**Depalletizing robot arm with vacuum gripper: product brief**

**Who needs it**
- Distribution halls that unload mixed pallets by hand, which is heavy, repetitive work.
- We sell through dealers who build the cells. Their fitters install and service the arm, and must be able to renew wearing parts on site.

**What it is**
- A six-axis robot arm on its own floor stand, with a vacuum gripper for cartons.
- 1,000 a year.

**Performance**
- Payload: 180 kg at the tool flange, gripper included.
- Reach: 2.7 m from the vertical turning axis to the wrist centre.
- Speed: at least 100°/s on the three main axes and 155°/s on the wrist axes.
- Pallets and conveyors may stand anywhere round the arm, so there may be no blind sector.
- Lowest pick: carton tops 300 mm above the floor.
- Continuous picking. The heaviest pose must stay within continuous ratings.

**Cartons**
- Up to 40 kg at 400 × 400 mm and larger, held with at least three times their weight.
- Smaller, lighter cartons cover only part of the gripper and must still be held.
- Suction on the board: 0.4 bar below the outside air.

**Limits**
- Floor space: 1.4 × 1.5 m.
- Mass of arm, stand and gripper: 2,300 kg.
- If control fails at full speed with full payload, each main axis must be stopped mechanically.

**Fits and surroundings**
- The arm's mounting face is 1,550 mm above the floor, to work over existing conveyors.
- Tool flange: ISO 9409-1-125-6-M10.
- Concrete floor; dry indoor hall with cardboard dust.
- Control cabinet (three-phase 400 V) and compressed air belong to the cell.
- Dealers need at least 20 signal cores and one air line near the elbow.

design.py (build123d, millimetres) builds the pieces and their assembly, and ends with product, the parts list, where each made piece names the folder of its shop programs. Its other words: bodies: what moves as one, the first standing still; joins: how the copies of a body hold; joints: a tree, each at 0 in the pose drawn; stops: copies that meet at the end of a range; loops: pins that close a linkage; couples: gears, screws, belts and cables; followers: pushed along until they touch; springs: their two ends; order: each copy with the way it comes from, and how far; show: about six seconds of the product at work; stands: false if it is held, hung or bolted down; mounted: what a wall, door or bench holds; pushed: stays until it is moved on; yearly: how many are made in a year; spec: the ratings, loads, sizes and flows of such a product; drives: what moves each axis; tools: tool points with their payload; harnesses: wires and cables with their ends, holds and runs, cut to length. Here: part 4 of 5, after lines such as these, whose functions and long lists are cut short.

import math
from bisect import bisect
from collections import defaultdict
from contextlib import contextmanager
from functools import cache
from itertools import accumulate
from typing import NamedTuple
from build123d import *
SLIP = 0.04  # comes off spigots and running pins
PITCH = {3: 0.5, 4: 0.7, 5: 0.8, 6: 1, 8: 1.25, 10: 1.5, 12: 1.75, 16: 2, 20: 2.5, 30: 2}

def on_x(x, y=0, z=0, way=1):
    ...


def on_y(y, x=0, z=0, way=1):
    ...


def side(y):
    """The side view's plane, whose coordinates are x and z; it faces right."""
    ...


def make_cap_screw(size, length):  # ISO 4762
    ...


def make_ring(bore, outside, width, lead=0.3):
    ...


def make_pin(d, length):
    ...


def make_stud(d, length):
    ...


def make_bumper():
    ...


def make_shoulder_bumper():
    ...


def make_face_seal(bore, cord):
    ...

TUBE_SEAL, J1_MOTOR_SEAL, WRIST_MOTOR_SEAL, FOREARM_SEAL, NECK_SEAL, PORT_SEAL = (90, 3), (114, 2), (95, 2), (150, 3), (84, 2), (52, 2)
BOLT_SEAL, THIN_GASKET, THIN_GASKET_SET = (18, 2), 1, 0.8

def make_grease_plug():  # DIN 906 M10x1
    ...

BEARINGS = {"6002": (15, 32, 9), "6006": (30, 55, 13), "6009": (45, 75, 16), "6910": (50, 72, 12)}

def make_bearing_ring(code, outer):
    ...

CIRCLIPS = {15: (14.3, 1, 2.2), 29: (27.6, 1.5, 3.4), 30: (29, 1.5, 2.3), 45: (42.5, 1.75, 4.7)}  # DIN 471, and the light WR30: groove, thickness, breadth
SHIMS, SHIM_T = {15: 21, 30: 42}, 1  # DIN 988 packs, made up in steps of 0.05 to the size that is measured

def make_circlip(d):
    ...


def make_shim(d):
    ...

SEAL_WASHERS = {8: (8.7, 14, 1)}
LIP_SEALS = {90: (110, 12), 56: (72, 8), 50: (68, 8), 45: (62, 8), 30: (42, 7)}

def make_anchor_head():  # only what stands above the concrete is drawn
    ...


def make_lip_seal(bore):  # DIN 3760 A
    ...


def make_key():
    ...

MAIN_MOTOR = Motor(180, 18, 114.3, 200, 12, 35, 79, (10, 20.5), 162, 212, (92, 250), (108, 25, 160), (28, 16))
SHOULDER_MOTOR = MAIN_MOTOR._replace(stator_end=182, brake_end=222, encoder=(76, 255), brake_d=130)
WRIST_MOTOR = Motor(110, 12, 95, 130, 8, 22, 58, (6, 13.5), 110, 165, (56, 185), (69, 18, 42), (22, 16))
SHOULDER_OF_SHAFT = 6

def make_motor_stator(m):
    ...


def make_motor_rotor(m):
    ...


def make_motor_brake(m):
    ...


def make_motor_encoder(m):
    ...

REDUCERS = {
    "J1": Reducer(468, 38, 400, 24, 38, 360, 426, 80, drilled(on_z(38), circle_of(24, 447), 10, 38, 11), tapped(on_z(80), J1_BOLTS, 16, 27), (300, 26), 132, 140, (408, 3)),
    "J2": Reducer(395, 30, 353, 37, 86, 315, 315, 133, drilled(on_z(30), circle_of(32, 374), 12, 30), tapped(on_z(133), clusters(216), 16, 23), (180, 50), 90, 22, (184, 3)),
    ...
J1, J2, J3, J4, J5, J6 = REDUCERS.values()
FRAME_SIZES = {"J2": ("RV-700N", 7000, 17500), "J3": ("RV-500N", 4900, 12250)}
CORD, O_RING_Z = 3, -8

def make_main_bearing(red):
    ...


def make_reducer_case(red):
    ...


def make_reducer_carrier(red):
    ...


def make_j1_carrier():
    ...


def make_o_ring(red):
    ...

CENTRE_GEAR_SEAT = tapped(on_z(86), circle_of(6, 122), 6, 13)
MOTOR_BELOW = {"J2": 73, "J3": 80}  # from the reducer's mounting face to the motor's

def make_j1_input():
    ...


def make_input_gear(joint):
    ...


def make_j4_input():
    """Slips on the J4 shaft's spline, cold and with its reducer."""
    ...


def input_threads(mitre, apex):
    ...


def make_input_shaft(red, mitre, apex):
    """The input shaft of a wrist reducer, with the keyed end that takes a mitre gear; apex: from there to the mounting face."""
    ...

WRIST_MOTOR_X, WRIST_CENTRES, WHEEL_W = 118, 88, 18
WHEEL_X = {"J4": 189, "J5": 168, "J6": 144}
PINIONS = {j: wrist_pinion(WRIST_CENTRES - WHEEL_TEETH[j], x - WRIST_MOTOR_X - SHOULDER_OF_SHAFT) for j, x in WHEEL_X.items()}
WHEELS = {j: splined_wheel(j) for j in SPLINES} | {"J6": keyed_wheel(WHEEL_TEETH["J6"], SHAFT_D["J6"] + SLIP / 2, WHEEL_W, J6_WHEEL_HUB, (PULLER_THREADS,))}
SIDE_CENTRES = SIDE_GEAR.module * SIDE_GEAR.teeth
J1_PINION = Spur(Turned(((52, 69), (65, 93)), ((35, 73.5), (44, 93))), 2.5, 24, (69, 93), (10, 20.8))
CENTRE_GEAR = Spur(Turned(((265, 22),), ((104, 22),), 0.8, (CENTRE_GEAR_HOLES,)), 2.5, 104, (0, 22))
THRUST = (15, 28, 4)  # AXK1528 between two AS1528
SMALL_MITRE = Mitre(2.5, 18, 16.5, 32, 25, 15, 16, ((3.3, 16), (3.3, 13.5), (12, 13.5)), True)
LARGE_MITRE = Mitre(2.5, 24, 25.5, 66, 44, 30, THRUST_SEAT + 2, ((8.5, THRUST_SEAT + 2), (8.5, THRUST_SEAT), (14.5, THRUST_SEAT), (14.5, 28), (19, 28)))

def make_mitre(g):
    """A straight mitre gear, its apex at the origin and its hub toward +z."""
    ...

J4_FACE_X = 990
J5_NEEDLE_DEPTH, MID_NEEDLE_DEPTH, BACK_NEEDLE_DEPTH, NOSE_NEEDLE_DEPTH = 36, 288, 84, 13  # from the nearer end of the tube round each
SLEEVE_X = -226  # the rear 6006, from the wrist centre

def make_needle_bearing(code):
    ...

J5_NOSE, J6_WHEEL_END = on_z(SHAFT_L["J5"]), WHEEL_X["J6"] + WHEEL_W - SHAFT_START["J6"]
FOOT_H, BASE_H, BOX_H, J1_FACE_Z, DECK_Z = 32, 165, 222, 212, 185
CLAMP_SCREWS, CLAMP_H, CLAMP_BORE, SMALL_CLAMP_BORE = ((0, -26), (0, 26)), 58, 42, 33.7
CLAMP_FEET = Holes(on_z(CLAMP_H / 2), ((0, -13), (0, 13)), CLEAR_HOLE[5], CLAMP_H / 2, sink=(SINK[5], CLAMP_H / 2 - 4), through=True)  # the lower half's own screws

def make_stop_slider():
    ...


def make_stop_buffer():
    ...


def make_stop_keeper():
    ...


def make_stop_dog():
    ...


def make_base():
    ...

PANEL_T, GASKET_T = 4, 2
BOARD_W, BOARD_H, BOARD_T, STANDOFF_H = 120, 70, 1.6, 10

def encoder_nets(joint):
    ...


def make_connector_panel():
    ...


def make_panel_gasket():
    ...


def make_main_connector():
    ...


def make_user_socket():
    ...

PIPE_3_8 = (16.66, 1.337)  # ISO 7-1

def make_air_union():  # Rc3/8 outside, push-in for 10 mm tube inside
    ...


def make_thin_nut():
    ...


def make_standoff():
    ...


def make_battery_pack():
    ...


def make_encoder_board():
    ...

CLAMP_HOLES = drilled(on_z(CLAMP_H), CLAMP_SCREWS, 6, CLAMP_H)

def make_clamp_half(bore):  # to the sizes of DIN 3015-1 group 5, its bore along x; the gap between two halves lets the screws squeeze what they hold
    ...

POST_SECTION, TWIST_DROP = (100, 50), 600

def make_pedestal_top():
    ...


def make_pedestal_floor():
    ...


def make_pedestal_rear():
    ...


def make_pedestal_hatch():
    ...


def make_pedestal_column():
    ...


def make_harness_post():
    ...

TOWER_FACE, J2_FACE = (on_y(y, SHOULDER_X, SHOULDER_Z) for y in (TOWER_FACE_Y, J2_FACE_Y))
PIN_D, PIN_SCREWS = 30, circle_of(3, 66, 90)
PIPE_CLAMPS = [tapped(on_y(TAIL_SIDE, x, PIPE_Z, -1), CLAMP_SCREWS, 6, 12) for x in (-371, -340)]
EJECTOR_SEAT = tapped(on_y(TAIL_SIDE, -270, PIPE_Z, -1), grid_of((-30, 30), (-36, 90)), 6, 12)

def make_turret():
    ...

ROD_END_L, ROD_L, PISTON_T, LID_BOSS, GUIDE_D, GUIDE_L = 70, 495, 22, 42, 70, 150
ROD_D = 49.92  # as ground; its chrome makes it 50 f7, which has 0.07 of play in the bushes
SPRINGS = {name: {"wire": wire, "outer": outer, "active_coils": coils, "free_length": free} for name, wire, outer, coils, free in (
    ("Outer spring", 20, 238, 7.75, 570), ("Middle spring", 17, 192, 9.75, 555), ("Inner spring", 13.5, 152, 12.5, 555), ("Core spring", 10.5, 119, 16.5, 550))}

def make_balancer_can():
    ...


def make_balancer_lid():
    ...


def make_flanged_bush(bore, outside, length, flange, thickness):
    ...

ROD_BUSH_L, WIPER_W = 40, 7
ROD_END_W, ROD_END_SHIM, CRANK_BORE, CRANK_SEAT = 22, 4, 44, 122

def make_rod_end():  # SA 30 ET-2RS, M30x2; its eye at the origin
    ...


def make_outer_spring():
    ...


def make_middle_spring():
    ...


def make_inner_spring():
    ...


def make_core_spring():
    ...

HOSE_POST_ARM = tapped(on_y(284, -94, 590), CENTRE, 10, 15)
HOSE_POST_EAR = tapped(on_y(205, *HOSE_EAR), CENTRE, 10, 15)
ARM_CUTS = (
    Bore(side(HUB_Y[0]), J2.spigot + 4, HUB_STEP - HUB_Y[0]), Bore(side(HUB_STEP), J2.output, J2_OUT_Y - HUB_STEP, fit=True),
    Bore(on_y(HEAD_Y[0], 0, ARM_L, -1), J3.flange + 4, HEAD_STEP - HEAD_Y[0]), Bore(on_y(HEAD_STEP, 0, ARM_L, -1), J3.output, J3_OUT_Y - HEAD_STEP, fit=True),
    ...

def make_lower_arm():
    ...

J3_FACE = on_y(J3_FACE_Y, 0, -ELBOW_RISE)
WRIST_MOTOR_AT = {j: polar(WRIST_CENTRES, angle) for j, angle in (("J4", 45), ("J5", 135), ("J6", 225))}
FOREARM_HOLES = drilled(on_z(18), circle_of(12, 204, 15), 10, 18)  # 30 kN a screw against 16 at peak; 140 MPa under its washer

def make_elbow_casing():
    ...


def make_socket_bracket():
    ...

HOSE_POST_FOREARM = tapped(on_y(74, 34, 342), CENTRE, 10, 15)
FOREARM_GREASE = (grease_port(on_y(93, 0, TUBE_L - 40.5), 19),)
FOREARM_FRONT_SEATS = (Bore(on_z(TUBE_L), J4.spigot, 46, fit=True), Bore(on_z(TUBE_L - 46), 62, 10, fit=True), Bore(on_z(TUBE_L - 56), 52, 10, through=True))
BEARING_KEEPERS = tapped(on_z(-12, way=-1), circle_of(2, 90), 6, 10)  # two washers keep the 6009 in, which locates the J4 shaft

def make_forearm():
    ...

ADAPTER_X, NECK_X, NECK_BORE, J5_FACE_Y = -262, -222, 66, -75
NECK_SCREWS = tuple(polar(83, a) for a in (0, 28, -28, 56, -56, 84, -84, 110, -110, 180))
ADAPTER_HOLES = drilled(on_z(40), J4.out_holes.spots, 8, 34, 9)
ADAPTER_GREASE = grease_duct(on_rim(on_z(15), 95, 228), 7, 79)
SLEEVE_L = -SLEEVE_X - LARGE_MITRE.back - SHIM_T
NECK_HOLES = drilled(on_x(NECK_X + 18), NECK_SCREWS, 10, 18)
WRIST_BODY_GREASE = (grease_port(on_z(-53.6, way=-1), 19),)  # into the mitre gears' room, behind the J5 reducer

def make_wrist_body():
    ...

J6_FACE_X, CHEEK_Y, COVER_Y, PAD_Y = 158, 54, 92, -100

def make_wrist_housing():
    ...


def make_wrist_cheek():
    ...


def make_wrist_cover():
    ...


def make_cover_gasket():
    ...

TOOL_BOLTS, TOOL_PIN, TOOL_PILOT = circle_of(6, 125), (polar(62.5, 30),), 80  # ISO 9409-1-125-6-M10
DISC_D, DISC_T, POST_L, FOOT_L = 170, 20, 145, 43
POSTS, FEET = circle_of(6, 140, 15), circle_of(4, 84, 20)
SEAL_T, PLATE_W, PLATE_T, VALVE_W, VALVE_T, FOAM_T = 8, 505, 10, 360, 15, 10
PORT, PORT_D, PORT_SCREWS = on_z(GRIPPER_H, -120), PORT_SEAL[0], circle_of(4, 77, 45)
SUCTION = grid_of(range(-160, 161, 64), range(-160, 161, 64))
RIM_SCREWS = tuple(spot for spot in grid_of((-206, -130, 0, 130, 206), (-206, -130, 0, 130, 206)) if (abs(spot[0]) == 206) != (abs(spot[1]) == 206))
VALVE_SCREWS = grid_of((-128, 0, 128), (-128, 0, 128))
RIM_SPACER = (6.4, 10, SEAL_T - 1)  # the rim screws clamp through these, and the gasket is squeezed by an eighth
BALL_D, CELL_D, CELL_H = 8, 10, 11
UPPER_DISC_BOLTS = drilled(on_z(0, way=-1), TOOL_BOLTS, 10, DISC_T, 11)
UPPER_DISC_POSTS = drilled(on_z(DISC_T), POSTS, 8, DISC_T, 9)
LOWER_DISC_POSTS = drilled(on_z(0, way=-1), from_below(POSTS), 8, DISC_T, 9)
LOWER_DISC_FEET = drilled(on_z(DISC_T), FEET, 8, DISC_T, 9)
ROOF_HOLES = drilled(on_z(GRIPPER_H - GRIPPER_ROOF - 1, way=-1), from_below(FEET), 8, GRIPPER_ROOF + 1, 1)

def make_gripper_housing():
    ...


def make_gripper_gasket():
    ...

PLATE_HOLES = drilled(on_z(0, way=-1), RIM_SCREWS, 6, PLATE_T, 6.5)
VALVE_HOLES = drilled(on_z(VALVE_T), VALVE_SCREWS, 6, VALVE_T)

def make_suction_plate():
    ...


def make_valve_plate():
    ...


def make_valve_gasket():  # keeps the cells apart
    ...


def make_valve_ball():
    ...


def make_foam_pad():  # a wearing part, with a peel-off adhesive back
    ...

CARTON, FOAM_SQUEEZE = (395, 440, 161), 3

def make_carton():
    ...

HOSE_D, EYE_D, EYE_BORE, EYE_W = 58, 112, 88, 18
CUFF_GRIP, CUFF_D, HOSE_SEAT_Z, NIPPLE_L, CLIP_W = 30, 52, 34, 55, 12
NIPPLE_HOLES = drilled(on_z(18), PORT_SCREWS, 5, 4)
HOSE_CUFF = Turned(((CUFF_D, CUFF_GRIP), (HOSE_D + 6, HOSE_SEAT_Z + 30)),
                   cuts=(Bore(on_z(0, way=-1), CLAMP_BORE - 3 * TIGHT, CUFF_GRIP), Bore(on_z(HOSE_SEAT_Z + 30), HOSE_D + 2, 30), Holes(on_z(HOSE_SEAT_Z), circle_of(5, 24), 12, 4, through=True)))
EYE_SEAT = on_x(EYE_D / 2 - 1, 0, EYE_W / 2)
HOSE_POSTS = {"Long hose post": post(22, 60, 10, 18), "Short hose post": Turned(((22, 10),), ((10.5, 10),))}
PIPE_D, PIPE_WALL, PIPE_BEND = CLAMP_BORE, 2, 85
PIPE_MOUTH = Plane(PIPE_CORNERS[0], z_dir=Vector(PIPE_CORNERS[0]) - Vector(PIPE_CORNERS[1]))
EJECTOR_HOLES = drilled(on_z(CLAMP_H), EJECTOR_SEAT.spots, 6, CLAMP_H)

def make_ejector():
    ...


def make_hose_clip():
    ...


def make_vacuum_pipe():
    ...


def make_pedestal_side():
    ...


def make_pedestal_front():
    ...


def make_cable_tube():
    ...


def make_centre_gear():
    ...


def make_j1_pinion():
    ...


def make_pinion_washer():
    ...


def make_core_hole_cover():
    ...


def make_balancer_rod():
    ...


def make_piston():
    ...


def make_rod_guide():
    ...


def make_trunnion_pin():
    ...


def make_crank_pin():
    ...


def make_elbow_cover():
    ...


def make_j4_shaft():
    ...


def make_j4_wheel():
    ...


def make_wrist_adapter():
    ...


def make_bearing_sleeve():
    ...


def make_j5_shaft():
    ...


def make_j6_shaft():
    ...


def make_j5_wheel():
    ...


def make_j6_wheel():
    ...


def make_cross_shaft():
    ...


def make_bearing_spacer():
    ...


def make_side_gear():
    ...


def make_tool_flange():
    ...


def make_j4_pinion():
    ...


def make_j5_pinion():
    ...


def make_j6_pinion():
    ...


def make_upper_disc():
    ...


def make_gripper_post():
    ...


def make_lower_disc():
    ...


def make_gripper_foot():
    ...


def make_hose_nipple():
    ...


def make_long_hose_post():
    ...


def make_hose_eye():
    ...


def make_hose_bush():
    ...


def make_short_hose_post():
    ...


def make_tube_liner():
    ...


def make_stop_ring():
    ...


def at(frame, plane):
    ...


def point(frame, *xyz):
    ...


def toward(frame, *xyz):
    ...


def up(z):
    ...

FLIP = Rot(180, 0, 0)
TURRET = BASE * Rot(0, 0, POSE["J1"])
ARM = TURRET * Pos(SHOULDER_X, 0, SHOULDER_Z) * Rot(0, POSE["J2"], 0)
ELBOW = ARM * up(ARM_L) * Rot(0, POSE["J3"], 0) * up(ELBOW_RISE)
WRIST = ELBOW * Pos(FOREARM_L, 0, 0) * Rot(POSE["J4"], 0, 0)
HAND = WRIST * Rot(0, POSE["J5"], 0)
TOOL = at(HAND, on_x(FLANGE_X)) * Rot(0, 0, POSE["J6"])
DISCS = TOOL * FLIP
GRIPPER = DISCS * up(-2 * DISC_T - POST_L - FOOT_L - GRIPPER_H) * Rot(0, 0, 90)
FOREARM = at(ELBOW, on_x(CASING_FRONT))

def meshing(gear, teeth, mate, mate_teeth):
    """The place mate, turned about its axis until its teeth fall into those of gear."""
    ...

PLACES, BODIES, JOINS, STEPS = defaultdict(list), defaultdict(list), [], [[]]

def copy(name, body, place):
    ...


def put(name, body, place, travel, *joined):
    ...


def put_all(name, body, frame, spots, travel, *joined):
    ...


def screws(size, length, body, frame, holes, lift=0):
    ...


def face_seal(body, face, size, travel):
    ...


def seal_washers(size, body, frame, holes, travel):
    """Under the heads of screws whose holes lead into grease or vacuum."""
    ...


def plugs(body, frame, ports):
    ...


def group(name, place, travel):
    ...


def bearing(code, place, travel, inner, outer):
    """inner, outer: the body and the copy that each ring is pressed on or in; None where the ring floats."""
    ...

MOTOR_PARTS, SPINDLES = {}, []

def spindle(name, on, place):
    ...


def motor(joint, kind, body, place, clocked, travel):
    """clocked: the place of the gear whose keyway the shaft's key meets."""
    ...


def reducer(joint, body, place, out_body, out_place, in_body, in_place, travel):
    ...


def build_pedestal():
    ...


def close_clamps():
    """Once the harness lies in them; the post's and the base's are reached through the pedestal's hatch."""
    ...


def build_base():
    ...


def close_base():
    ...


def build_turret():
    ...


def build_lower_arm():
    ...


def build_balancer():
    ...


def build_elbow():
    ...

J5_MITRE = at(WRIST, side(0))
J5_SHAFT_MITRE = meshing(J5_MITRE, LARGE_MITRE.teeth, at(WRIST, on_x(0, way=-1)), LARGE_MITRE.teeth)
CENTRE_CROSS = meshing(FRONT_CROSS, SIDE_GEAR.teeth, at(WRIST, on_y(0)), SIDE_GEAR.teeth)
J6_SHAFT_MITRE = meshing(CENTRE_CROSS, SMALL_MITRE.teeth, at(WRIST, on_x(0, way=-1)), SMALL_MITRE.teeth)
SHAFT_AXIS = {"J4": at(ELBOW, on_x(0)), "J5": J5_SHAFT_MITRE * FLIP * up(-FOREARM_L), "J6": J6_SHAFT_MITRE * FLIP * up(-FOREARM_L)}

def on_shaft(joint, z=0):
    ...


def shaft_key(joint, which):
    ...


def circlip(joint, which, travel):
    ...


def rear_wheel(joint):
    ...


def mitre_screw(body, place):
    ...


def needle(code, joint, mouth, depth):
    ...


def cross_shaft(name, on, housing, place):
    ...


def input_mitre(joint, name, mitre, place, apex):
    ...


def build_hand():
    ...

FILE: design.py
def build_forearm():
    j4_case, j5_case, adapter, sleeve = at(ELBOW, on_x(J4_FACE_X)), at(WRIST, side(J5_FACE_Y)), at(WRIST, on_x(ADAPTER_X)), at(WRIST, on_x(SLEEVE_X))
    face_seal("forearm", FOREARM, FOREARM_SEAL, 40)
    with group("forearm and wrist", FOREARM, 130):
        put("Forearm", "forearm", FOREARM, 20)
        for place in (FOREARM * up(14) * FLIP, at(FOREARM, FOREARM_FRONT_SEATS[-1].face)):
            put("Lip seal 45", "forearm", place, 70, "press", "Forearm-1")
        plugs("forearm", FOREARM, FOREARM_GREASE)
        bearing("6009", FOREARM * up(-12), -30, ("J4 shaft", "J4 shaft-1"), ("forearm", "Forearm-1"))
        for spot in BEARING_KEEPERS.spots:
            put("Washer M6", "forearm", keeper := at(FOREARM, BEARING_KEEPERS.face) * Pos(*spot), 20)
            put("Screw M6x12", "forearm", keeper * up(2), 25)
        with group("J4 shaft", FOREARM, 830):
            put("J4 shaft", "J4 shaft", on_shaft("J4"), 20)
            needle("HK3012", "J4", on_shaft("J4") * FLIP, J5_NEEDLE_DEPTH)
        rear_wheel("J4")
        circlip("J4", 0, -40)
        with group("J4 reducer", j4_case, 60):
            reducer("J4", "forearm", j4_case, "wrist", adapter * up(6 - J4.out_z), "J4 shaft", j4_case, 20)
        screws(8, 35, "forearm", j4_case, J4.case_holes)
        put("Wrist adapter", "wrist", adapter, 20)
        screws(8, 40, "wrist", adapter, ADAPTER_HOLES)
        plugs("wrist", adapter, ADAPTER_GREASE[:1])
        put("Lip seal 30", "wrist", adapter * up(25), 20, "press", "Wrist adapter-1")
        with group("shaft cartridge", FOREARM, 960):
            put("Bearing sleeve", "wrist", sleeve, 20)
            for z, travel in ((0, -30), (SLEEVE_L - 13, 30)):
                bearing("6006", sleeve * up(z), travel, ("J5 shaft", "J5 shaft-1"), ("wrist", "Bearing sleeve-1"))
            with group("J5 shaft", FOREARM, -220):
                put("J5 shaft", "J5 shaft", on_shaft("J5"), 20)
                needle("HK1516", "J5", on_shaft("J5") * FLIP, MID_NEEDLE_DEPTH)
                needle("HK1516", "J5", at(on_shaft("J5"), J5_NOSE), BACK_NEEDLE_DEPTH)
                needle("TA1512", "J5", at(on_shaft("J5"), J5_NOSE), NOSE_NEEDLE_DEPTH)
                circlip("J5", 1, 210)
                put("Shim 30", "J5 shaft", sleeve * up(-SHIM_T), 210)
            put("Shim 30", "J5 shaft", sleeve * up(SLEEVE_L), 40)
            shaft_key("J5", 0)
            put("Large mitre gear", "J5 shaft", J5_SHAFT_MITRE, -40, "press", "J5 shaft-1")
            with group("J6 shaft", FOREARM, 1160):
                put("J6 shaft", "J6 shaft", on_shaft("J6"), 20)
                put("Thrust bearing", "J6 shaft", J6_SHAFT_MITRE * up(SMALL_MITRE.back + SHIM_T), -30)
                put("Shim 15", "J6 shaft", J6_SHAFT_MITRE * up(SMALL_MITRE.back), -30)
                shaft_key("J6", 1)
                put("Small mitre gear", "J6 shaft", J6_SHAFT_MITRE, -30)
                mitre_screw("J6 shaft", J6_SHAFT_MITRE)
        rear_wheel("J5")
        circlip("J5", 0, -50)
        put("Thrust bearing", "J6 shaft", on_shaft("J5", -THRUST[2]), -50)
        put("Shim 15", "J6 shaft", on_shaft("J5", -THRUST[2] - SHIM_T), -50)
        circlip("J6", 0, -40)
        shaft_key("J6", 0)
        rear_wheel("J6")
        bearing("6002", on_shaft("J6"), -20, ("J6 shaft", "J6 shaft-1"), ("forearm", None))
        put("Washer M6", "J6 shaft", on_shaft("J6") * FLIP, 20)
        put("Screw M6x12", "J6 shaft", on_shaft("J6", -2) * FLIP, 25)
        with group("wrist body", FOREARM, 240):
            put("Wrist body", "wrist", WRIST, 20)
            plugs("wrist", WRIST, WRIST_BODY_GREASE)
            face_seal("wrist", at(WRIST, on_x(NECK_X, way=-1)), NECK_SEAL, 20)
            with group("centre cross shaft", CENTRE_CROSS, -180):
                cross_shaft("J6 centre cross shaft", "wrist", "Wrist body-1", CENTRE_CROSS)
            put("Small mitre gear", "J6 centre cross shaft", CENTRE_CROSS, -120)
            mitre_screw("J6 centre cross shaft", CENTRE_CROSS)
        for spot in NECK_SCREWS:
            put("Screw M10x35", "wrist", at(WRIST, NECK_HOLES.face) * Pos(*spot), 50)
        with group("J5 reducer", j5_case, 80):
            reducer("J5", "wrist", j5_case, "hand", at(HAND, side(J5_FACE_Y)), "J5 input", j5_case, 20)
            input_mitre("J5", "Large mitre gear", LARGE_MITRE, J5_MITRE, -J5_FACE_Y)
        spindle("J5 input", "wrist", j5_case)
        screws(8, 30, "wrist", j5_case, J5.case_holes)
        build_hand()
    for spot in FOREARM_HOLES.spots:
        put("Washer M10", "forearm", seat := at(FOREARM, FOREARM_HOLES.face) * Pos(*spot), 50)
        put("Screw M10x40", "forearm", seat * up(2), 55)
    for joint, clock in (("J4", 90), ("J5", 180), ("J6", 180)):
        spindle(f"{joint} shaft", "forearm", SHAFT_AXIS[joint] * up(WHEEL_X[joint]))
        seat = at(ELBOW, on_x(WRIST_MOTOR_X, *WRIST_MOTOR_AT[joint], -1)) * Rot(0, 0, clock)
        pinion = meshing(SHAFT_AXIS[joint], WHEELS[joint].teeth, seat * FLIP * up(SHOULDER_OF_SHAFT), PINIONS[joint].teeth)
        face_seal("forearm", seat, WRIST_MOTOR_SEAL, 200)
        with group(f"{joint} motor", seat, 110):
            motor(joint, "Wrist", "forearm", seat, pinion, 20)
            put(f"{joint} pinion", f"{joint} rotor", pinion, 70)
            put("Washer M8", f"{joint} rotor", pinion * up(52.5), 40)
            put("Screw M8x20", f"{joint} rotor", pinion * up(55.5), 60)
        screws(8, 25, "forearm", seat, WRIST_MOTOR.holes)


def build_gripper():
    upper, lower = DISCS * up(-DISC_T), DISCS * up(-2 * DISC_T - POST_L)
    put_all("Dowel 10x20", "tool", TOOL * up(-10), TOOL_PIN, 20, "press", "Tool flange-1")
    with group("upper disc", DISCS, -30):
        put("Upper disc", "tool", upper, 20)
        put_all("Gripper post", "tool", upper * up(-POST_L), POSTS, -20)
        screws(8, 25, "tool", upper, UPPER_DISC_POSTS)
    screws(10, 25, "tool", upper, UPPER_DISC_BOLTS)
    with group("lower disc", DISCS, -30):
        put("Lower disc", "tool", lower, 20)
        put_all("Gripper foot", "tool", lower * up(-FOOT_L), FEET, -20)
        screws(8, 25, "tool", lower, LOWER_DISC_FEET)
    screws(8, 25, "tool", lower, LOWER_DISC_POSTS)
    with group("gripper housing", GRIPPER, -30):
        put("Gripper housing", "tool", GRIPPER, 20)
        face_seal("tool", at(GRIPPER, PORT), PORT_SEAL, 20)
        put("Hose nipple", "tool", nipple := at(GRIPPER, PORT) * up(-14), 20)
        screws(5, 12, "tool", nipple, NIPPLE_HOLES)
    screws(8, 30, "tool", GRIPPER, ROOF_HOLES, seal_washers(8, "tool", GRIPPER, ROOF_HOLES, 140))
    put("Gripper gasket", "tool", GRIPPER * up(-SEAL_T), -20)
    put_all("Rim spacer", "tool", GRIPPER * up(-RIM_SPACER[2]), RIM_SCREWS, -20)
    with group("suction plate", SUCTION_PLATE, -40):
        put("Valve plate", "tool", valves := SUCTION_PLATE * up(PLATE_T + THIN_GASKET_SET), 20)
        put_all("Valve ball", "tool", SUCTION_PLATE * up(PLATE_T + BALL_D / 2), SUCTION, -15)
        put("Valve gasket", "tool", SUCTION_PLATE * up(PLATE_T), -20)
        put("Suction plate", "tool", SUCTION_PLATE, -20)
        put_all("Washer M6", "tool", valves * up(VALVE_T), VALVE_SCREWS, 10)
        screws(6, 25, "tool", valves, VALVE_HOLES, 2)
    screws(6, 25, "tool", SUCTION_PLATE, PLATE_HOLES)
    put("Foam pad", "tool", SUCTION_PLATE * up(-FOAM_T), -20, "glue", "Suction plate-1")
    put("Foam pad", "tool", SUCTION_PLATE * up(-2 * FOAM_T), -20, "glue", "Foam pad-1")
    put("Carton", "tool", SUCTION_PLATE * up(FOAM_SQUEEZE - 2 * FOAM_T - CARTON[2]), -20)


def hose_cuff(body, spigot, mouth):
    with group(f"{body} hose cuff", mouth, 60):
        cuff = put("Hose cuff", body, mouth * up(-CUFF_GRIP), 20, "press", spigot)
        put("Hose clip", body, mouth * up(-(CUFF_GRIP + CLIP_W) / 2), -30, "clamp", cuff)


def build_vacuum_pipe():
    put("Ejector", "turret", ejector := at(TURRET, EJECTOR_SEAT.face), 200)
    screws(6, 70, "turret", ejector, EJECTOR_HOLES)
    seats = [at(TURRET, seat.face) for seat in PIPE_CLAMPS]
    pipe = copy("Vacuum pipe", "turret", TURRET)
    for seat in seats:
        put("Pipe clamp half", "turret", seat, 200)
        screws(5, 12, "turret", seat, CLAMP_FEET)
    STEPS[-1].append({"put": [pipe], "from": toward(TURRET, -1, 0, 0), "travel": 300})
    for seat in seats:
        put("Pipe clamp half", "turret", seat * up(CLAMP_H) * FLIP, -200, "clamp", pipe)
        screws(6, 70, "turret", seat, CLAMP_HOLES)
    hose_cuff("turret", pipe, at(TURRET, PIPE_MOUTH))
    hose_cuff("tool", "Hose nipple-1", PLACES["Hose nipple"][0] * up(NIPPLE_L))

def hose_clamp(body, frame, seat, name, heading):
    """A ring on a post; the hose passes it along heading, in the link's frame."""
    foot, length = at(frame, seat.face), HOSE_POSTS[name].length
    put("Stud M10x25" if length > 30 else "Stud M10x35", body, foot * up(12 if length > 30 else 20), 30)
    put(name, body, foot, 40)
    if length > 30:
        put("Stud M10x25", body, foot * up(length + 10), 30)
    centre = Plane(point(foot, 0, 0, length + EYE_SEAT.origin.X), x_dir=toward(foot, 0, 0, -1), z_dir=toward(frame, *heading)).location
    with group(f"hose clamp {len(PLACES['Hose eye']) + 1}", foot, 30):
        eye = put("Hose eye", body, centre * up(-EYE_W / 2), 20)
        for place in (centre, centre * FLIP):
            put("Hose bush", body, place * up(0.5), 20, "press", eye)
    return centre


SUCTION_PLATE = GRIPPER * up(-RIM_SPACER[2] - PLATE_T)
build_pedestal()
build_base()
build_turret()
build_lower_arm()
build_balancer()
build_elbow()
build_forearm()
close_base()
close_clamps()
build_gripper()
build_vacuum_pipe()
HOSE_RINGS = [hose_clamp("lower arm", ARM, HOSE_POST_ARM, "Short hose post", (0.1, 0, 1)),
              hose_clamp("lower arm", ARM, HOSE_POST_EAR, "Long hose post", (1, 0, 0.1)),
              hose_clamp("forearm", FOREARM, HOSE_POST_FOREARM, "Short hose post", (-0.8, 0, 1))]


def copies(name, piece):
    return [place * piece for place in PLACES[name]]


if __name__ == "__main__":
    assembly = Compound(children=[
        *copies("Pedestal floor", make_pedestal_floor()),  # Pedestal floor
        *copies("Pedestal column", make_pedestal_column()),  # Pedestal column
        *copies("Harness post", make_harness_post()),  # Harness post
        *copies("Pedestal top", make_pedestal_top()),  # Pedestal top
        *copies("Pedestal side", make_pedestal_side()),  # Pedestal side
        *copies("Pedestal front", make_pedestal_front()),  # Pedestal front
        *copies("Pedestal rear", make_pedestal_rear()),  # Pedestal rear
        *copies("Floor anchor", make_anchor_head()),  # Floor anchor
        *copies("Pedestal hatch", make_pedestal_hatch()),  # Pedestal hatch
        *copies("Screw M4x6", make_cap_screw(4, 6)),  # Screw M4x6
        *copies("Dowel 20x40", make_pin(20, 40)),  # Dowel 20x40
        *copies("Base", make_base()),  # Base
        *copies("Harness clamp", make_clamp_half(CLAMP_BORE)),  # Harness clamp
        *copies("Small harness clamp", make_clamp_half(SMALL_CLAMP_BORE)),  # Small harness clamp
        *copies("Screw M6x70", make_cap_screw(6, 70)),  # Screw M6x70
        *copies("Washer M20", make_ring(21, 37, 3, 0.1)),  # Washer M20
        *copies("Screw M20x55", make_cap_screw(20, 55)),  # Screw M20x55
        *copies("O ring 90x3", make_face_seal(90, 3)),  # O ring 90x3
        *copies("Cable tube", make_cable_tube()),  # Cable tube
        *copies("Screw M6x16", make_cap_screw(6, 16)),  # Screw M6x16
        *copies("Stop slider", make_stop_slider()),  # Stop slider
        *copies("Stop keeper", make_stop_keeper()),  # Stop keeper
        *copies("Stop buffer", make_stop_buffer()),  # Stop buffer
        *copies("Stop dog", make_stop_dog()),  # Stop dog
        *copies("J1 reducer case", make_reducer_case(J1)),  # J1 reducer case
        *copies("J1 reducer carrier", make_j1_carrier()),  # J1 reducer carrier
        *copies("J1 reducer input", make_j1_input()),  # J1 reducer input
        *copies("J1 main bearing", make_main_bearing(J1)),  # J1 main bearing
        *copies("J1 O ring", make_o_ring(J1)),  # J1 O ring
        *copies("O ring 408x3", make_face_seal(408, 3)),  # O ring 408x3
        *copies("Screw M10x45", make_cap_screw(10, 45)),  # Screw M10x45
        *copies("Centre gear", make_centre_gear()),  # Centre gear
        *copies("Screw M6x35", make_cap_screw(6, 35)),  # Screw M6x35
        *copies("Turret", make_turret()),  # Turret
        *copies("Lip seal 90", make_lip_seal(90)),  # Lip seal 90
        *copies("Lip seal 50", make_lip_seal(50)),  # Lip seal 50
        *copies("Grease plug", make_grease_plug()),  # Grease plug
        *copies("O ring 18x2", make_face_seal(*BOLT_SEAL)),  # O ring 18x2
        *copies("Washer M16", make_ring(17, 30, 4, 0.1)),  # Washer M16
        *copies("Screw M16x70", make_cap_screw(16, 70)),  # Screw M16x70
        *copies("Tube liner", make_tube_liner()),  # Tube liner
        *copies("O ring 114x2", make_face_seal(114, 2)),  # O ring 114x2
        *copies("Main motor rotor", make_motor_rotor(MAIN_MOTOR)),  # Main motor rotor
        *copies("Main motor stator", make_motor_stator(MAIN_MOTOR)),  # Main motor stator
        *copies("Main motor brake", make_motor_brake(MAIN_MOTOR)),  # Main motor brake
        *copies("Main motor encoder", make_motor_encoder(MAIN_MOTOR)),  # Main motor encoder
        *copies("J1 pinion", make_j1_pinion()),  # J1 pinion
        *copies("Pinion washer", make_pinion_washer()),  # Pinion washer
        *copies("Screw M8x20", make_cap_screw(8, 20)),  # Screw M8x20
        *copies("Screw M12x35", make_cap_screw(12, 35)),  # Screw M12x35
        *copies("J2 reducer case", make_reducer_case(J2)),  # J2 reducer case
        *copies("J2 reducer carrier", make_reducer_carrier(J2)),  # J2 reducer carrier
        *copies("J2 reducer input", make_input_gear("J2")),  # J2 reducer input
        *copies("J2 main bearing", make_main_bearing(J2)),  # J2 main bearing
        *copies("J2 O ring", make_o_ring(J2)),  # J2 O ring
        *copies("O ring 184x3", make_face_seal(184, 3)),  # O ring 184x3
        *copies("Screw M12x50", make_cap_screw(12, 50)),  # Screw M12x50
        *copies("Shoulder motor rotor", make_motor_rotor(SHOULDER_MOTOR)),  # Shoulder motor rotor
        *copies("Shoulder motor stator", make_motor_stator(SHOULDER_MOTOR)),  # Shoulder motor stator
        *copies("Shoulder motor brake", make_motor_brake(SHOULDER_MOTOR)),  # Shoulder motor brake
        *copies("Shoulder motor encoder", make_motor_encoder(SHOULDER_MOTOR)),  # Shoulder motor encoder
        *copies("Screw M8x130", make_cap_screw(8, 130)),  # Screw M8x130
        *copies("Shoulder bumper", make_shoulder_bumper()),  # Shoulder bumper
        *copies("Bumper", make_bumper()),  # Bumper
        *copies("Lower arm", make_lower_arm()),  # Lower arm
        *copies("Screw M16x50", make_cap_screw(16, 50)),  # Screw M16x50
        *copies("Core hole cover", make_core_hole_cover()),  # Core hole cover
        *copies("Screw M6x12", make_cap_screw(6, 12)),  # Screw M6x12
        *copies("Balancer can", make_balancer_can()),  # Balancer can
        *copies("Trunnion bush", make_flanged_bush(30, 36, 17, 50, 3)),  # Trunnion bush
        *copies("Balancer rod", make_balancer_rod()),  # Balancer rod
        *copies("Piston", make_piston()),  # Piston
        *copies("Core spring", make_core_spring()),  # Core spring
        *copies("Inner spring", make_inner_spring()),  # Inner spring
        *copies("Middle spring", make_middle_spring()),  # Middle spring
        *copies("Outer spring", make_outer_spring()),  # Outer spring
        *copies("Balancer lid", make_balancer_lid()),  # Balancer lid
        *copies("Rod guide", make_rod_guide()),  # Rod guide
        *copies("Rod wiper", make_ring(ROD_D, 60, WIPER_W, 1)),  # Rod wiper
        *copies("Rod bush", make_ring(50 + SLIP, 60, ROD_BUSH_L, 0.5)),  # Rod bush
        *copies("Rod end", make_rod_end()),  # Rod end
        *copies("Rod end shim", make_ring(PIN_D + 0.1, SHIMS[PIN_D], ROD_END_SHIM, 0.05)),  # Rod end shim
        *copies("Screw M16x40", make_cap_screw(16, 40)),  # Screw M16x40
        *copies("Trunnion pin", make_trunnion_pin()),  # Trunnion pin
        *copies("Crank pin", make_crank_pin()),  # Crank pin
        *copies("Elbow casing", make_elbow_casing()),  # Elbow casing
        *copies("J3 reducer case", make_reducer_case(J3)),  # J3 reducer case
        *copies("J3 reducer carrier", make_reducer_carrier(J3)),  # J3 reducer carrier
        *copies("J3 reducer input", make_input_gear("J3")),  # J3 reducer input
        *copies("J3 main bearing", make_main_bearing(J3)),  # J3 main bearing
        *copies("J3 O ring", make_o_ring(J3)),  # J3 O ring
        *copies("Screw M8x100", make_cap_screw(8, 100)),  # Screw M8x100
        *copies("Socket bracket", make_socket_bracket()),  # Socket bracket
        *copies("User socket", make_user_socket()),  # User socket
        *copies("Screw M3x6", make_cap_screw(3, 6)),  # Screw M3x6
        *copies("Air union", make_air_union()),  # Air union
        *copies("Air union nut", make_thin_nut()),  # Air union nut
        *copies("Screw M12x40", make_cap_screw(12, 40)),  # Screw M12x40
        *copies("Elbow cover", make_elbow_cover()),  # Elbow cover
        *copies("Bearing 6002 inner ring", make_bearing_ring("6002", False)),  # Bearing 6002 inner ring
        *copies("Bearing 6002 outer ring", make_bearing_ring("6002", True)),  # Bearing 6002 outer ring
        *copies("O ring 150x3", make_face_seal(150, 3)),  # O ring 150x3
        *copies("Forearm", make_forearm()),  # Forearm
        *copies("Lip seal 45", make_lip_seal(45)),  # Lip seal 45
        *copies("Bearing 6009 inner ring", make_bearing_ring("6009", False)),  # Bearing 6009 inner ring
        *copies("Bearing 6009 outer ring", make_bearing_ring("6009", True)),  # Bearing 6009 outer ring
        *copies("J4 shaft", make_j4_shaft()),  # J4 shaft
        *copies("Key", make_key()),  # Key
        *copies("J4 wheel", make_j4_wheel()),  # J4 wheel
        *copies("J4 reducer case", make_reducer_case(J4)),  # J4 reducer case
        *copies("J4 reducer carrier", make_reducer_carrier(J4)),  # J4 reducer carrier
        *copies("J4 reducer input", make_j4_input()),  # J4 reducer input
        *copies("J4 main bearing", make_main_bearing(J4)),  # J4 main bearing
        *copies("J4 O ring", make_o_ring(J4)),  # J4 O ring
        *copies("O ring 98x2", make_face_seal(98, 2)),  # O ring 98x2
        *copies("Screw M8x35", make_cap_screw(8, 35)),  # Screw M8x35
        *copies("Wrist adapter", make_wrist_adapter()),  # Wrist adapter
        *copies("Screw M8x40", make_cap_screw(8, 40)),  # Screw M8x40
        *copies("Lip seal 30", make_lip_seal(30)),  # Lip seal 30
        *copies("Bearing sleeve", make_bearing_sleeve()),  # Bearing sleeve
        *copies("Bearing 6006 inner ring", make_bearing_ring("6006", False)),  # Bearing 6006 inner ring
        *copies("Bearing 6006 outer ring", make_bearing_ring("6006", True)),  # Bearing 6006 outer ring
        *copies("J5 shaft", make_j5_shaft()),  # J5 shaft
        *copies("Needle bearing HK3012", make_needle_bearing("HK3012")),  # Needle bearing HK3012
        *copies("Needle bearing HK1516", make_needle_bearing("HK1516")),  # Needle bearing HK1516
        *copies("Needle bearing TA1512", make_needle_bearing("TA1512")),  # Needle bearing TA1512
        *copies("Thrust bearing", make_ring(THRUST[0] + 0.1, THRUST[1], THRUST[2] - SLIP)),  # Thrust bearing
        *copies("Circlip 15", make_circlip(15)),  # Circlip 15
        *copies("Circlip 30", make_circlip(30)),  # Circlip 30
        *copies("Circlip 29", make_circlip(29)),  # Circlip 29
        *copies("Circlip 45", make_circlip(45)),  # Circlip 45
        *copies("Shim 15", make_shim(15)),  # Shim 15
        *copies("Shim 30", make_shim(30)),  # Shim 30
        *copies("Large mitre gear", make_mitre(LARGE_MITRE)),  # Large mitre gear
        *copies("J6 shaft", make_j6_shaft()),  # J6 shaft
        *copies("Small mitre gear", make_mitre(SMALL_MITRE)),  # Small mitre gear
        *copies("J5 wheel", make_j5_wheel()),  # J5 wheel
        *copies("J6 wheel", make_j6_wheel()),  # J6 wheel
        *copies("Wrist body", make_wrist_body()),  # Wrist body
        *copies("O ring 84x2", make_face_seal(84, 2)),  # O ring 84x2
        *copies("Cross shaft", make_cross_shaft()),  # Cross shaft
        *copies("Bearing spacer", make_bearing_spacer()),  # Bearing spacer
        *copies("Lip seal 56", make_lip_seal(56)),  # Lip seal 56
        *copies("Bearing 6910 inner ring", make_bearing_ring("6910", False)),  # Bearing 6910 inner ring
        *copies("Bearing 6910 outer ring", make_bearing_ring("6910", True)),  # Bearing 6910 outer ring
        *copies("Screw M10x35", make_cap_screw(10, 35)),  # Screw M10x35
        *copies("J5 reducer case", make_reducer_case(J5)),  # J5 reducer case
        *copies("J5 reducer carrier", make_reducer_carrier(J5)),  # J5 reducer carrier
        *copies("J5 reducer input", make_input_shaft(J5, LARGE_MITRE, -J5_FACE_Y)),  # J5 reducer input
        *copies("J5 main bearing", make_main_bearing(J5)),  # J5 main bearing
        *copies("J5 O ring", make_o_ring(J5)),  # J5 O ring
        *copies("Screw M8x30", make_cap_screw(8, 30)),  # Screw M8x30
        *copies("Wrist housing", make_wrist_housing()),  # Wrist housing
        *copies("Stop ring", make_stop_ring()),  # Stop ring
        *copies("J6 reducer case", make_reducer_case(J6)),  # J6 reducer case
        *copies("J6 reducer carrier", make_reducer_carrier(J6)),  # J6 reducer carrier
        *copies("J6 reducer input", make_input_shaft(J6, SMALL_MITRE, J6_FACE_X - SIDE_CENTRES)),  # J6 reducer input
        *copies("J6 main bearing", make_main_bearing(J6)),  # J6 main bearing
        *copies("J6 O ring", make_o_ring(J6)),  # J6 O ring
        *copies("O ring 80x2", make_face_seal(80, 2)),  # O ring 80x2
        *copies("Screw M6x50", make_cap_screw(6, 50)),  # Screw M6x50
        *copies("Wrist cheek", make_wrist_cheek()),  # Wrist cheek
        *copies("Dowel 12x30", make_pin(12, 30)),  # Dowel 12x30
        *copies("Screw M8x25", make_cap_screw(8, 25)),  # Screw M8x25
        *copies("Side gear", make_side_gear()),  # Side gear
        *copies("Cover gasket", make_cover_gasket()),  # Cover gasket
        *copies("Wrist cover", make_wrist_cover()),  # Wrist cover
        *copies("Screw M5x16", make_cap_screw(5, 16)),  # Screw M5x16
        *copies("Tool flange", make_tool_flange()),  # Tool flange
        *copies("Washer M10", make_ring(10.5, 20, 2, 0.1)),  # Washer M10
        *copies("Screw M10x40", make_cap_screw(10, 40)),  # Screw M10x40
        *copies("O ring 95x2", make_face_seal(95, 2)),  # O ring 95x2
        *copies("Wrist motor rotor", make_motor_rotor(WRIST_MOTOR)),  # Wrist motor rotor
        *copies("Wrist motor stator", make_motor_stator(WRIST_MOTOR)),  # Wrist motor stator
        *copies("Wrist motor brake", make_motor_brake(WRIST_MOTOR)),  # Wrist motor brake
        *copies("Wrist motor encoder", make_motor_encoder(WRIST_MOTOR)),  # Wrist motor encoder
        *copies("J4 pinion", make_j4_pinion()),  # J4 pinion
        *copies("Washer M8", make_ring(9, 28, 3)),  # Washer M8
        *copies("J5 pinion", make_j5_pinion()),  # J5 pinion
        *copies("J6 pinion", make_j6_pinion()),  # J6 pinion
        *copies("Panel gasket", make_panel_gasket()),  # Panel gasket
        *copies("Connector panel", make_connector_panel()),  # Connector panel
        *copies("Main connector", make_main_connector()),  # Main connector
        *copies("Screw M4x8", make_cap_screw(4, 8)),  # Screw M4x8
        *copies("Encoder socket", make_user_socket()),  # Encoder socket
        *copies("Earth washer M6", make_ring(6.4, 12, 1.6, 0.1)),  # Earth washer M6
        *copies("Earth washer M8", make_ring(8.4, 16, 1.6, 0.1)),  # Earth washer M8
        *copies("Screw M6x8", make_cap_screw(6, 8)),  # Screw M6x8
        *copies("Battery pack", make_battery_pack()),  # Battery pack
        *copies("Standoff", make_standoff()),  # Standoff
        *copies("Encoder board", make_encoder_board()),  # Encoder board
        *copies("Dowel 10x20", make_pin(10, 20)),  # Dowel 10x20
        *copies("Upper disc", make_upper_disc()),  # Upper disc
        *copies("Gripper post", make_gripper_post()),  # Gripper post
        *copies("Screw M10x25", make_cap_screw(10, 25)),  # Screw M10x25
        *copies("Lower disc", make_lower_disc()),  # Lower disc
        *copies("Gripper foot", make_gripper_foot()),  # Gripper foot
        *copies("Gripper housing", make_gripper_housing()),  # Gripper housing
        *copies("O ring 52x2", make_face_seal(52, 2)),  # O ring 52x2
        *copies("Hose nipple", make_hose_nipple()),  # Hose nipple
        *copies("Screw M5x12", make_cap_screw(5, 12)),  # Screw M5x12
        *copies("Seal washer M8", make_ring(*SEAL_WASHERS[8], 0.1)),  # Seal washer M8
        *copies("Gripper gasket", make_gripper_gasket()),  # Gripper gasket
        *copies("Rim spacer", make_ring(*RIM_SPACER)),  # Rim spacer
        *copies("Valve plate", make_valve_plate()),  # Valve plate
        *copies("Valve ball", make_valve_ball()),  # Valve ball
        *copies("Valve gasket", make_valve_gasket()),  # Valve gasket
        *copies("Suction plate", make_suction_plate()),  # Suction plate
        *copies("Washer M6", make_ring(6.6, 22, 2)),  # Washer M6
        *copies("Screw M6x25", make_cap_screw(6, 25)),  # Screw M6x25
        *copies("Foam pad", make_foam_pad()),  # Foam pad
        *copies("Carton", make_carton()),  # Carton
        *copies("Vacuum pipe", make_vacuum_pipe()),  # Vacuum pipe
        *copies("Pipe clamp half", make_clamp_half(PIPE_D)),  # Pipe clamp half
        *copies("Ejector", make_ejector()),  # Ejector
        *copies("Hose cuff", HOSE_CUFF.solid()),  # Hose cuff
        *copies("Hose clip", make_hose_clip()),  # Hose clip
        *copies("Stud M10x35", make_stud(10, 35)),  # Stud M10x35
        *copies("Short hose post", make_short_hose_post()),  # Short hose post
        *copies("Hose eye", make_hose_eye()),  # Hose eye
        *copies("Hose bush", make_hose_bush()),  # Hose bush
        *copies("Stud M10x25", make_stud(10, 25)),  # Stud M10x25
        *copies("Long hose post", make_long_hose_post()),  # Long hose post
    ])

# ---------------------------------------------------------------- the product
BLUE, GREY, WHITE, LIGHT = "#1468c8 paint", "#7c7e7e paint", "#dcdedd paint", "#cdd0d1 paint"
IRON, CAST_ALU, ALU, S235, C45, GEAR_STEEL, SHAFTING = "ductile iron", "aluminium A356", "aluminium 6061-T6", "mild steel S235", "steel C45", "case-hardening steel 16MnCr5", "hardened shaft steel"
MADE = (
    (S235, WHITE, ("Pedestal top", "Pedestal floor", "Pedestal front", "Pedestal rear", "Pedestal side", "Pedestal column", "Pedestal hatch", "Harness post")),
    (IRON, GREY, ("Base",)),
    ("structural steel S355", "blackened steel", ("Stop keeper",)),
    ("alloy steel 42CrMo4", "blackened steel", ("Stop dog", "Stop slider")),
    (S235, "blackened steel", ("Stop buffer",)),
    (IRON, BLUE, ("Turret", "Lower arm", "Balancer can", "Balancer lid", "Wrist body", "Wrist housing", "Wrist cheek")),
    (CAST_ALU, BLUE, ("Elbow casing", "Forearm", "Wrist cover")),  # the two links come from the foundry solution treated and aged, as T6
    (CAST_ALU, LIGHT, ("Gripper housing",)),
    (S235, GREY, ("Connector panel",)),
    (S235, "#303234 paint", ("Vacuum pipe",)),
    (S235, BLUE, ("Elbow cover", "Core hole cover", "Socket bracket", "Bumper", "Shoulder bumper")),
    (GEAR_STEEL, "steel", ("Centre gear", "J1 pinion", "J4 pinion", "J5 pinion", "J6 pinion", "J4 wheel", "J5 wheel", "J6 wheel", "Side gear")),
    (C45, "steel", ("J4 shaft", "J5 shaft")),  # induction hardened and ground between their splines
    (SHAFTING, "steel", ("J6 shaft",)),
    ("alloy steel 42CrMo4", "steel", ("Cross shaft",)),
    (C45, "steel", ("Cable tube", "Pinion washer", "Piston", "Rod guide", "Bearing sleeve", "Bearing spacer", "Stop ring")),
    ("spring steel", "blackened steel", tuple(SPRINGS)),
    (C45, "chrome", ("Balancer rod",)),
    (C45, "#55585a paint", ("Trunnion pin", "Crank pin")),
    (C45, BLUE, ("Wrist adapter",)),
    (C45, "blackened steel", ("Tool flange",)),
    (ALU, "anodised aluminium", ("Upper disc", "Lower disc", "Gripper post", "Gripper foot", "Suction plate")),
    (ALU, "#303234 paint", ("Hose eye", "Hose nipple")),
    (ALU, BLUE, ("Hose bush", *HOSE_POSTS)),
    ("acetal (POM)", "white plastic", ("Valve plate", "Tube liner")),
    ("foam", "black rubber", ("Foam pad",)),
    ("rubber NBR", "black rubber", ("Panel gasket", "Cover gasket", "Gripper gasket", "Valve gasket")),
    ("FR4", "green plastic", ("Encoder board",)),
)


def thread(d, start, end, male=False, pitch=None):
    return {"male": male, "d": d, "pitch": pitch or PITCH[d], "from": list(start), "to": list(end)}


def threads_of(holes):
    size, depth = holes.thread
    return [thread(size, holes.face.from_local_coords((*spot, 0)), holes.face.from_local_coords((*spot, -depth))) for spot in holes.spots]


def bought(name, finish="steel", material="steel", grams=None, **more):
    return {"bought": name, "finish": finish, "material": material, **({"grams": grams} if grams else {}), **more}


RATIO = {"J1": 48, "J2": 235, "J3": 211, "J4": 78, "J5": 101, "J6": 83}
pieces = {name: {"folder": name.lower().replace(" ", "_"), "material": material, "finish": finish} for material, finish, names in MADE for name in names}
pieces |= {name: {"bought": "ISO4762 " + name.split()[1], "finish": "blackened steel"} for name in PLACES if name.startswith("Screw")}
pieces |= {name: {"bought": "ORING " + name.split()[2]} for name in PLACES if name.startswith("O ring")}
pieces |= {f"Seal washer M{size}": bought("bonded seal washer {}x{}x{}".format(*sizes), "zinc steel") for size, sizes in SEAL_WASHERS.items()}
pieces |= {name: {"bought": "ROD " + name.split()[1]} for name in PLACES if name.startswith("Stud")}
for code, sizes in BEARINGS.items():  # those that are pressed on both rings have the wider clearance C3
    for ring in ("inner", "outer"):
        pieces[f"Bearing {code} {ring} ring"] = bought("ball bearing {}{} {}x{}x{}".format(code, " C3" * (code != "6910"), *sizes))
for kind, m, rating, masses in (("Main", MAIN_MOTOR, "4.5 kW 28.4 Nm", (13500, 5500, 3600, 400)), ("Shoulder", SHOULDER_MOTOR, "5.5 kW 35 Nm", (16500, 6800, 3600, 400)),
                                ("Wrist", WRIST_MOTOR, "1.3 kW 8.34 Nm", (4200, 1700, 1400, 200))):
    for part, grams in zip(("stator", "rotor", "brake", "encoder"), masses):
        pieces[f"{kind} motor {part}"] = bought(f"AC servo motor 400 V {rating}, 5000 rpm at most, with shaft seal, 24 V brake and absolute encoder", "steel" if part == "rotor" else BLUE, grams=grams)
    pieces[f"{kind} motor rotor"]["threads"] = [thread(8, (0, 0, -m.shaft_l), (0, 0, 22 - m.shaft_l))]
for joint, red in REDUCERS.items():
    rating = ", size {}, {} Nm rated, {} Nm peak".format(*FRAME_SIZES[joint]) if joint in FRAME_SIZES else ""
    for part in ("reducer case", "reducer carrier", "reducer input", "main bearing"):
        pieces[f"{joint} {part}"] = bought(f"cycloidal reducer {red.flange} mm ratio {RATIO[joint]}{rating}", "blackened steel" if part.endswith(("case", "carrier")) else "steel")
    pieces[f"{joint} reducer carrier"]["threads"] = threads_of(red.out_holes)
    pieces[f"{joint} O ring"] = {"bought": f"ORING {red.spigot - 1.6 * CORD:g}x{CORD}"}
pieces["J1 reducer input"]["threads"] = threads_of(CENTRE_GEAR_SEAT)
pieces["J6 reducer input"]["threads"] = threads_of(*input_threads(SMALL_MITRE, J6_FACE_X - SIDE_CENTRES))
pieces["J6 reducer case"]["finish"] = BLUE
# The 50 seals run at up to 11.8 m/s beside a hot motor, which is too much for NBR; the others stay under 6.
pieces |= {f"Lip seal {d}": bought("shaft seal DIN 3760 A {}x{}x{} {}".format(d, *sizes, rubber), "black rubber", f"rubber {rubber}")
           for d, sizes in LIP_SEALS.items() for rubber in ["FKM" if d == 50 else "NBR"]}
pieces |= {
    "Washer M20": {"bought": "ISO7089 M20"},
    "Washer M16": bought("hardened washer EN 14399-6 M16, 17x30x4, 300 to 370 HV", "blackened steel"),
    "Washer M10": {"bought": "ISO7089 M10"},  # 300 HV
    "Washer M8": bought("washer ISO 7094 M8"),
    "Washer M6": bought("washer ISO 7094 M6"),
    "Dowel 20x40": {"bought": "ISO2338 20x40"},
    "Dowel 12x30": bought("hardened dowel pin ISO 8734 12x30"),
    "Dowel 10x20": {"bought": "ISO2338 10x20"},
    "Floor anchor": bought("concrete anchor bolt M20", "zinc steel"),
    "Grease plug": bought("taper screw plug DIN 906 M10x1", "zinc steel", threads=[thread(10, (0, 0, 0), (0, 0, -8), True, 1)]),
    "Key": bought("parallel key DIN 6885 A 5x5x14"),
    "Needle bearing HK3012": bought("needle bearing HK3012"),
    "Needle bearing HK1516": bought("sealed needle bearing HK1516-2RS"),
    "Needle bearing TA1512": bought("needle bearing TA1512Z 15x22x12"),
    "Thrust bearing": bought("needle thrust bearing AXK1528 with two washers AS1528"),
    **{f"Circlip {d}": bought(f"circlip {'WR30' if d == 30 else 'DIN 471'} for a {d} mm shaft", "blackened steel", "spring steel", flexible=True) for d in CIRCLIPS},
    **{f"Shim {d}": bought(f"shim washer pack DIN 988 {d}x{outside}x{SHIM_T}") for d, outside in SHIMS.items()},
    "Large mitre gear": bought("hardened mitre gear module 2.5, 24 teeth"),
    "Small mitre gear": bought("hardened mitre gear module 2.5, 18 teeth"),
    "Rod end": bought("sealed maintenance-free spherical rod end SA30ET-2RS, PTFE lined, with lock nut", threads=[thread(30, (0, 0, -ROD_END_L), (0, 0, -110), True)]),
    "Rod end shim": bought(f"shim washer pack DIN 988 {PIN_D}x{SHIMS[PIN_D]}x{ROD_END_SHIM}"),
    "Rod bush": bought("self-lubricating graphite-plugged bronze bush 50x60x40", "bronze", "bronze"),
    "Rod wiper": bought("rod wiper seal 50x60x7 NBR", "black rubber", "rubber NBR"),
    "Trunnion bush": bought("self-lubricating graphite-plugged flanged bronze bush 30x36x20", "bronze", "bronze"),
    "Harness clamp": bought("cable clamp half for 42 mm, with two sunk fixing holes", "black plastic", "PP"),
    "Small harness clamp": bought("cable clamp half for 33.7 mm, with two sunk fixing holes", "black plastic", "PP"),
    "Pipe clamp half": bought("pipe clamp half for 42 mm, with two sunk fixing holes", "aluminium", "aluminium"),
    "Ejector": bought("multistage vacuum ejector 1400 l/min with filter, silencer, normally open suction valve, blow-off valve and vacuum switch, 24 V 5 W", "#303234 paint", "aluminium", 1800),
    "Hose cuff": bought("screw-on hose cuff with strainer, for a 42 mm spigot", "#303234 plastic", "TPU"),
    "Hose clip": bought("worm-drive hose clip DIN 3017 40-60", "blackened steel"),
    **{f"Earth washer M{size}": bought(f"serrated contact washer M{size}", "zinc steel") for size in (6, 8)},
    "Rim spacer": bought("spacer sleeve 6.4x10x7", "zinc steel"),
    "Main connector": bought("modular heavy-duty panel connector size 24 B with two levers, 48 pole and leading earth, power contacts 40 A 690 V", "grey paint", "aluminium", 320),
    "User socket": bought("round panel socket JL05 30 pole", "zinc steel", "aluminium", 45),
    "Encoder socket": bought("screened round panel socket JL05 17 pole", "zinc steel", "aluminium", 45),
    "Air union": bought("bulkhead air union Rc3/8 to 10 mm tube", "brass", "brass",
                        threads=[thread(PIPE_3_8[0], (0, 0, 16), (0, 0, 5), pitch=PIPE_3_8[1]), thread(16, (0, 0, 0), (0, 0, -20), True, 1.5)]),
    "Air union nut": bought("lock nut M16x1.5", "brass", "brass", threads=[thread(16, (0, 0, 0), (0, 0, 8), pitch=1.5)]),
    "Standoff": bought("hexagon standoff M3x10 male-female", "brass", "brass", threads=[thread(3, (0, 0, 0), (0, 0, -PANEL_T), True), thread(3, (0, 0, STANDOFF_H), (0, 0, 3))]),
    "Battery pack": bought("primary lithium battery pack 3.6 V with lead and fuse", "black plastic", "ABS", 50),
    "Valve ball": bought("ground acetal (POM) ball 8 mm", "white plastic", "acetal (POM)", rattles=True),
    "Carton": bought("carton {}x{}x{}".format(*CARTON), "#c69c68 paint", "card", 5000, prop=True),
}

AXES = {"J1": ("base", "turret", TURRET * up(J1_FACE_Z)), "J2": ("turret", "lower arm", at(TURRET, J2_FACE)), "J3": ("lower arm", "forearm", at(ELBOW, J3_FACE)),
        "J4": ("forearm", "wrist", at(ELBOW, on_x(J4_FACE_X))), "J5": ("wrist", "hand", at(WRIST, on_y(0))), "J6": ("hand", "tool", TOOL * up(-30))}
J1_STAGE = CENTRE_GEAR.teeth / J1_PINION.teeth
# Motor torque x ratio x 0.8; at these speeds the motors turn at 4300 to 4600 rpm, but J1's at 3540: its drive holds it to what its stop can take.
# The shoulder's drive shares the weight of arm and payload with the balancer.
RATINGS = {"J1": (4700, 11800, 102), "J2": (6580, 16400, 115), "J3": (4750, 11900, 125), "J4": (1000, 2700, 182), "J5": (1000, 2700, 175), "J6": (618, 1700, 265)}


def couple(follows, drive, ratio, *between):
    return {"follows": follows, "drive": drive, "ratio": ratio, "between": list(between)}


def reduction(follows, joint, way=1):
    return couple(follows, joint, way * RATIO[joint], f"{joint} reducer input-1", f"{joint} reducer carrier-1") | {"unit": True}


# ---------------------------------------------------------------- wiring
# The drives, the brake outputs and the two-channel stop circuit that cuts both stand in the cabinet; their cables end at the base panel.
# Rails: servo power, 3 x 400 V from six drives, 5 kVA in all; 24 V 5 A from the brake supply; 5 V 0.6 A from the motion board; 3.6 V from the battery pack.
# J1 to J3: drives 1 to 3, 14 A in duty and up to 50 A peak, by 4 x 4 mm2; brake outputs 1 to 3, 1 A, by 2 x 0.75 mm2 in the same cable; main connector to M23.
# J4 to J6: drives 4 to 6, 5.4 A in duty and 14 A peak, by 4 x 1 mm2; brake outputs 4 to 6, 0.5 A, likewise; main connector to M17.
# Encoders 1 to 6: serial inputs 1 to 6, encoder socket to the encoder board, which adds the battery, and on by 3 screened pairs of 0.2 mm2 to M12.
# Ejector: 24 V 0.3 A, two valve outputs and the vacuum switch's input, by 5 x 0.34 mm2 from the user socket to M12; its air has a union of its own.
# The harness loops down into the pedestal and rises along axis 1. Its upright 1370 twist 131 degrees a metre each way; its thickest cables, of 12.5, bear 144.
# The main connector's leading earth contact is wired to the panel, and a strap joins that to the base's earth screw. Each motor's earth core bonds the link that carries it.
# Motor screens run from the plugs' shells to contacts of the main connector. Encoder screens end on the board's FG, which its standoffs join to the panel.
# A fence round the cell guards the pinch points.
# For the user: 23 conductors and earth, and one air line, from the base panel to the elbow casing.
def end(on, by, place, mouth, out, **more):
    return {"on": on, "by": by, "at": point(place, *mouth), "out": toward(place, *out), **more}


def placed(name):
    piece, number = name.rsplit("-", 1)
    return PLACES[piece][int(number) - 1]


def behind(name, by, depth, **more):
    """The wired side of a part in a panel."""
    return end(name, by, placed(name), (0, 0, -depth), (0, 0, -1), **more)

def motor_plugs(joint):
    (stator, _, place), main = MOTOR_PARTS[joint], joint not in WHEELS
    x, y, z = (MAIN_MOTOR if main else WRIST_MOTOR).socket
    angled = {"exit": toward({"J2": TURRET, "J3": ELBOW}[joint], -0.7, 0, 0.7)} if joint in MOTOR_BELOW else {}
    return {f"{joint} power": end(stator, "M23 8" if main else "M17 7", place, (x, y, z), (0, 0, 1), keyed="numbered sleeve", **angled),
            f"{joint} encoder": end(stator, "M12 8", place, (x, -y, z), (0, 0, 1), keyed="numbered sleeve", **angled),
            f"{joint} board": {"board": "Encoder board-1", "ref": joint, "keyed": "numbered sleeve"}}


def motor_cables(k, joint):
    d, area, amps, brake = (8.8, 1, 5.4, 0.5) if joint in WHEELS else (12.5, 4, 14, 1)
    power = ((f"{joint}_U", "red", amps), (f"{joint}_V", "white", amps), (f"{joint}_W", "blue", amps), ("PE", "green-yellow", 0),
             (f"{joint}_BRAKE", "black 0.75 mm2", brake), ("BRAKE_0V", "grey 0.75 mm2", brake))
    colours = ("red", "black", "blue", "white", "orange", "brown")
    return [{"kind": f"6x{area} screened torsion robot cable", "d": d, "from": "power", "to": f"{joint} power",
             "cores": [*([net, str(6 * k + n), str(n), colour, load] for n, (net, colour, load) in enumerate(power, 1)), ["FG", str(37 + k), "shell", "screen", 0]]},
            {"kind": "6x0.2 screened twisted-pair torsion robot cable", "d": 5.8, "from": f"{joint} board", "to": f"{joint} encoder",
             "cores": [*([net, str(n), str(n), colour, 0.1] for n, (net, colour) in enumerate(zip(encoder_nets(joint), colours), 1)), ["FG", "7", "shell", "screen", 0]]}]


EJECTOR_CORES = [[net, str(24 + n), str(n), colour, 0.3] for n, (net, colour) in
                 enumerate((("+24V", "brown"), ("BLOW_OFF", "white"), ("0V", "blue"), ("VACUUM_OK", "black"), ("SUCTION_OFF", "grey")), 1)]
BRANCH_L = {"J1": (325, 585, 615), "J2": (325, 570, 540), "J3": (325, 290, 285), "J4": (375, 355, 380), "J5": (355, 410, 405), "J6": (375, 300, 285)}  # to the board, the motor and the encoder
PEDESTAL_LOOP = ((-70, -25, 35), (-20, -120, -110), (0, -250, -400), (0, -280, -TWIST_DROP - 20), (0, -140, -TWIST_DROP - 160))
SHOULDER_LOOP = ((40, -110, 990), (170, -280, 1030), (370, -170, 980))
ELBOW_LOOP = ((-40, -120, 880), (-90, -380, 900), (-170, -330, 720), (-190, -120, 880))  # one open coil, on the arm's right
ARCHES = {"J1": ((20, -95, 930), (-90, -200, 840)), "J2": ((50, -110, 920), (70, -230, 840)), "ejector": ((10, -70, 890), (-80, -70, 780))}  # from the turret's clamp


def arch(name):
    return [point(TURRET, *spot) for spot in ARCHES.get(name, ())]


USER_CORES = [*([f"USER{n}", str(n), str(n), "white 0.5 mm2" if n <= 12 else "white 0.75 mm2", 1] for n in range(1, 24)), ["PE", "24", "24", "green-yellow 0.75 mm2", 0]]
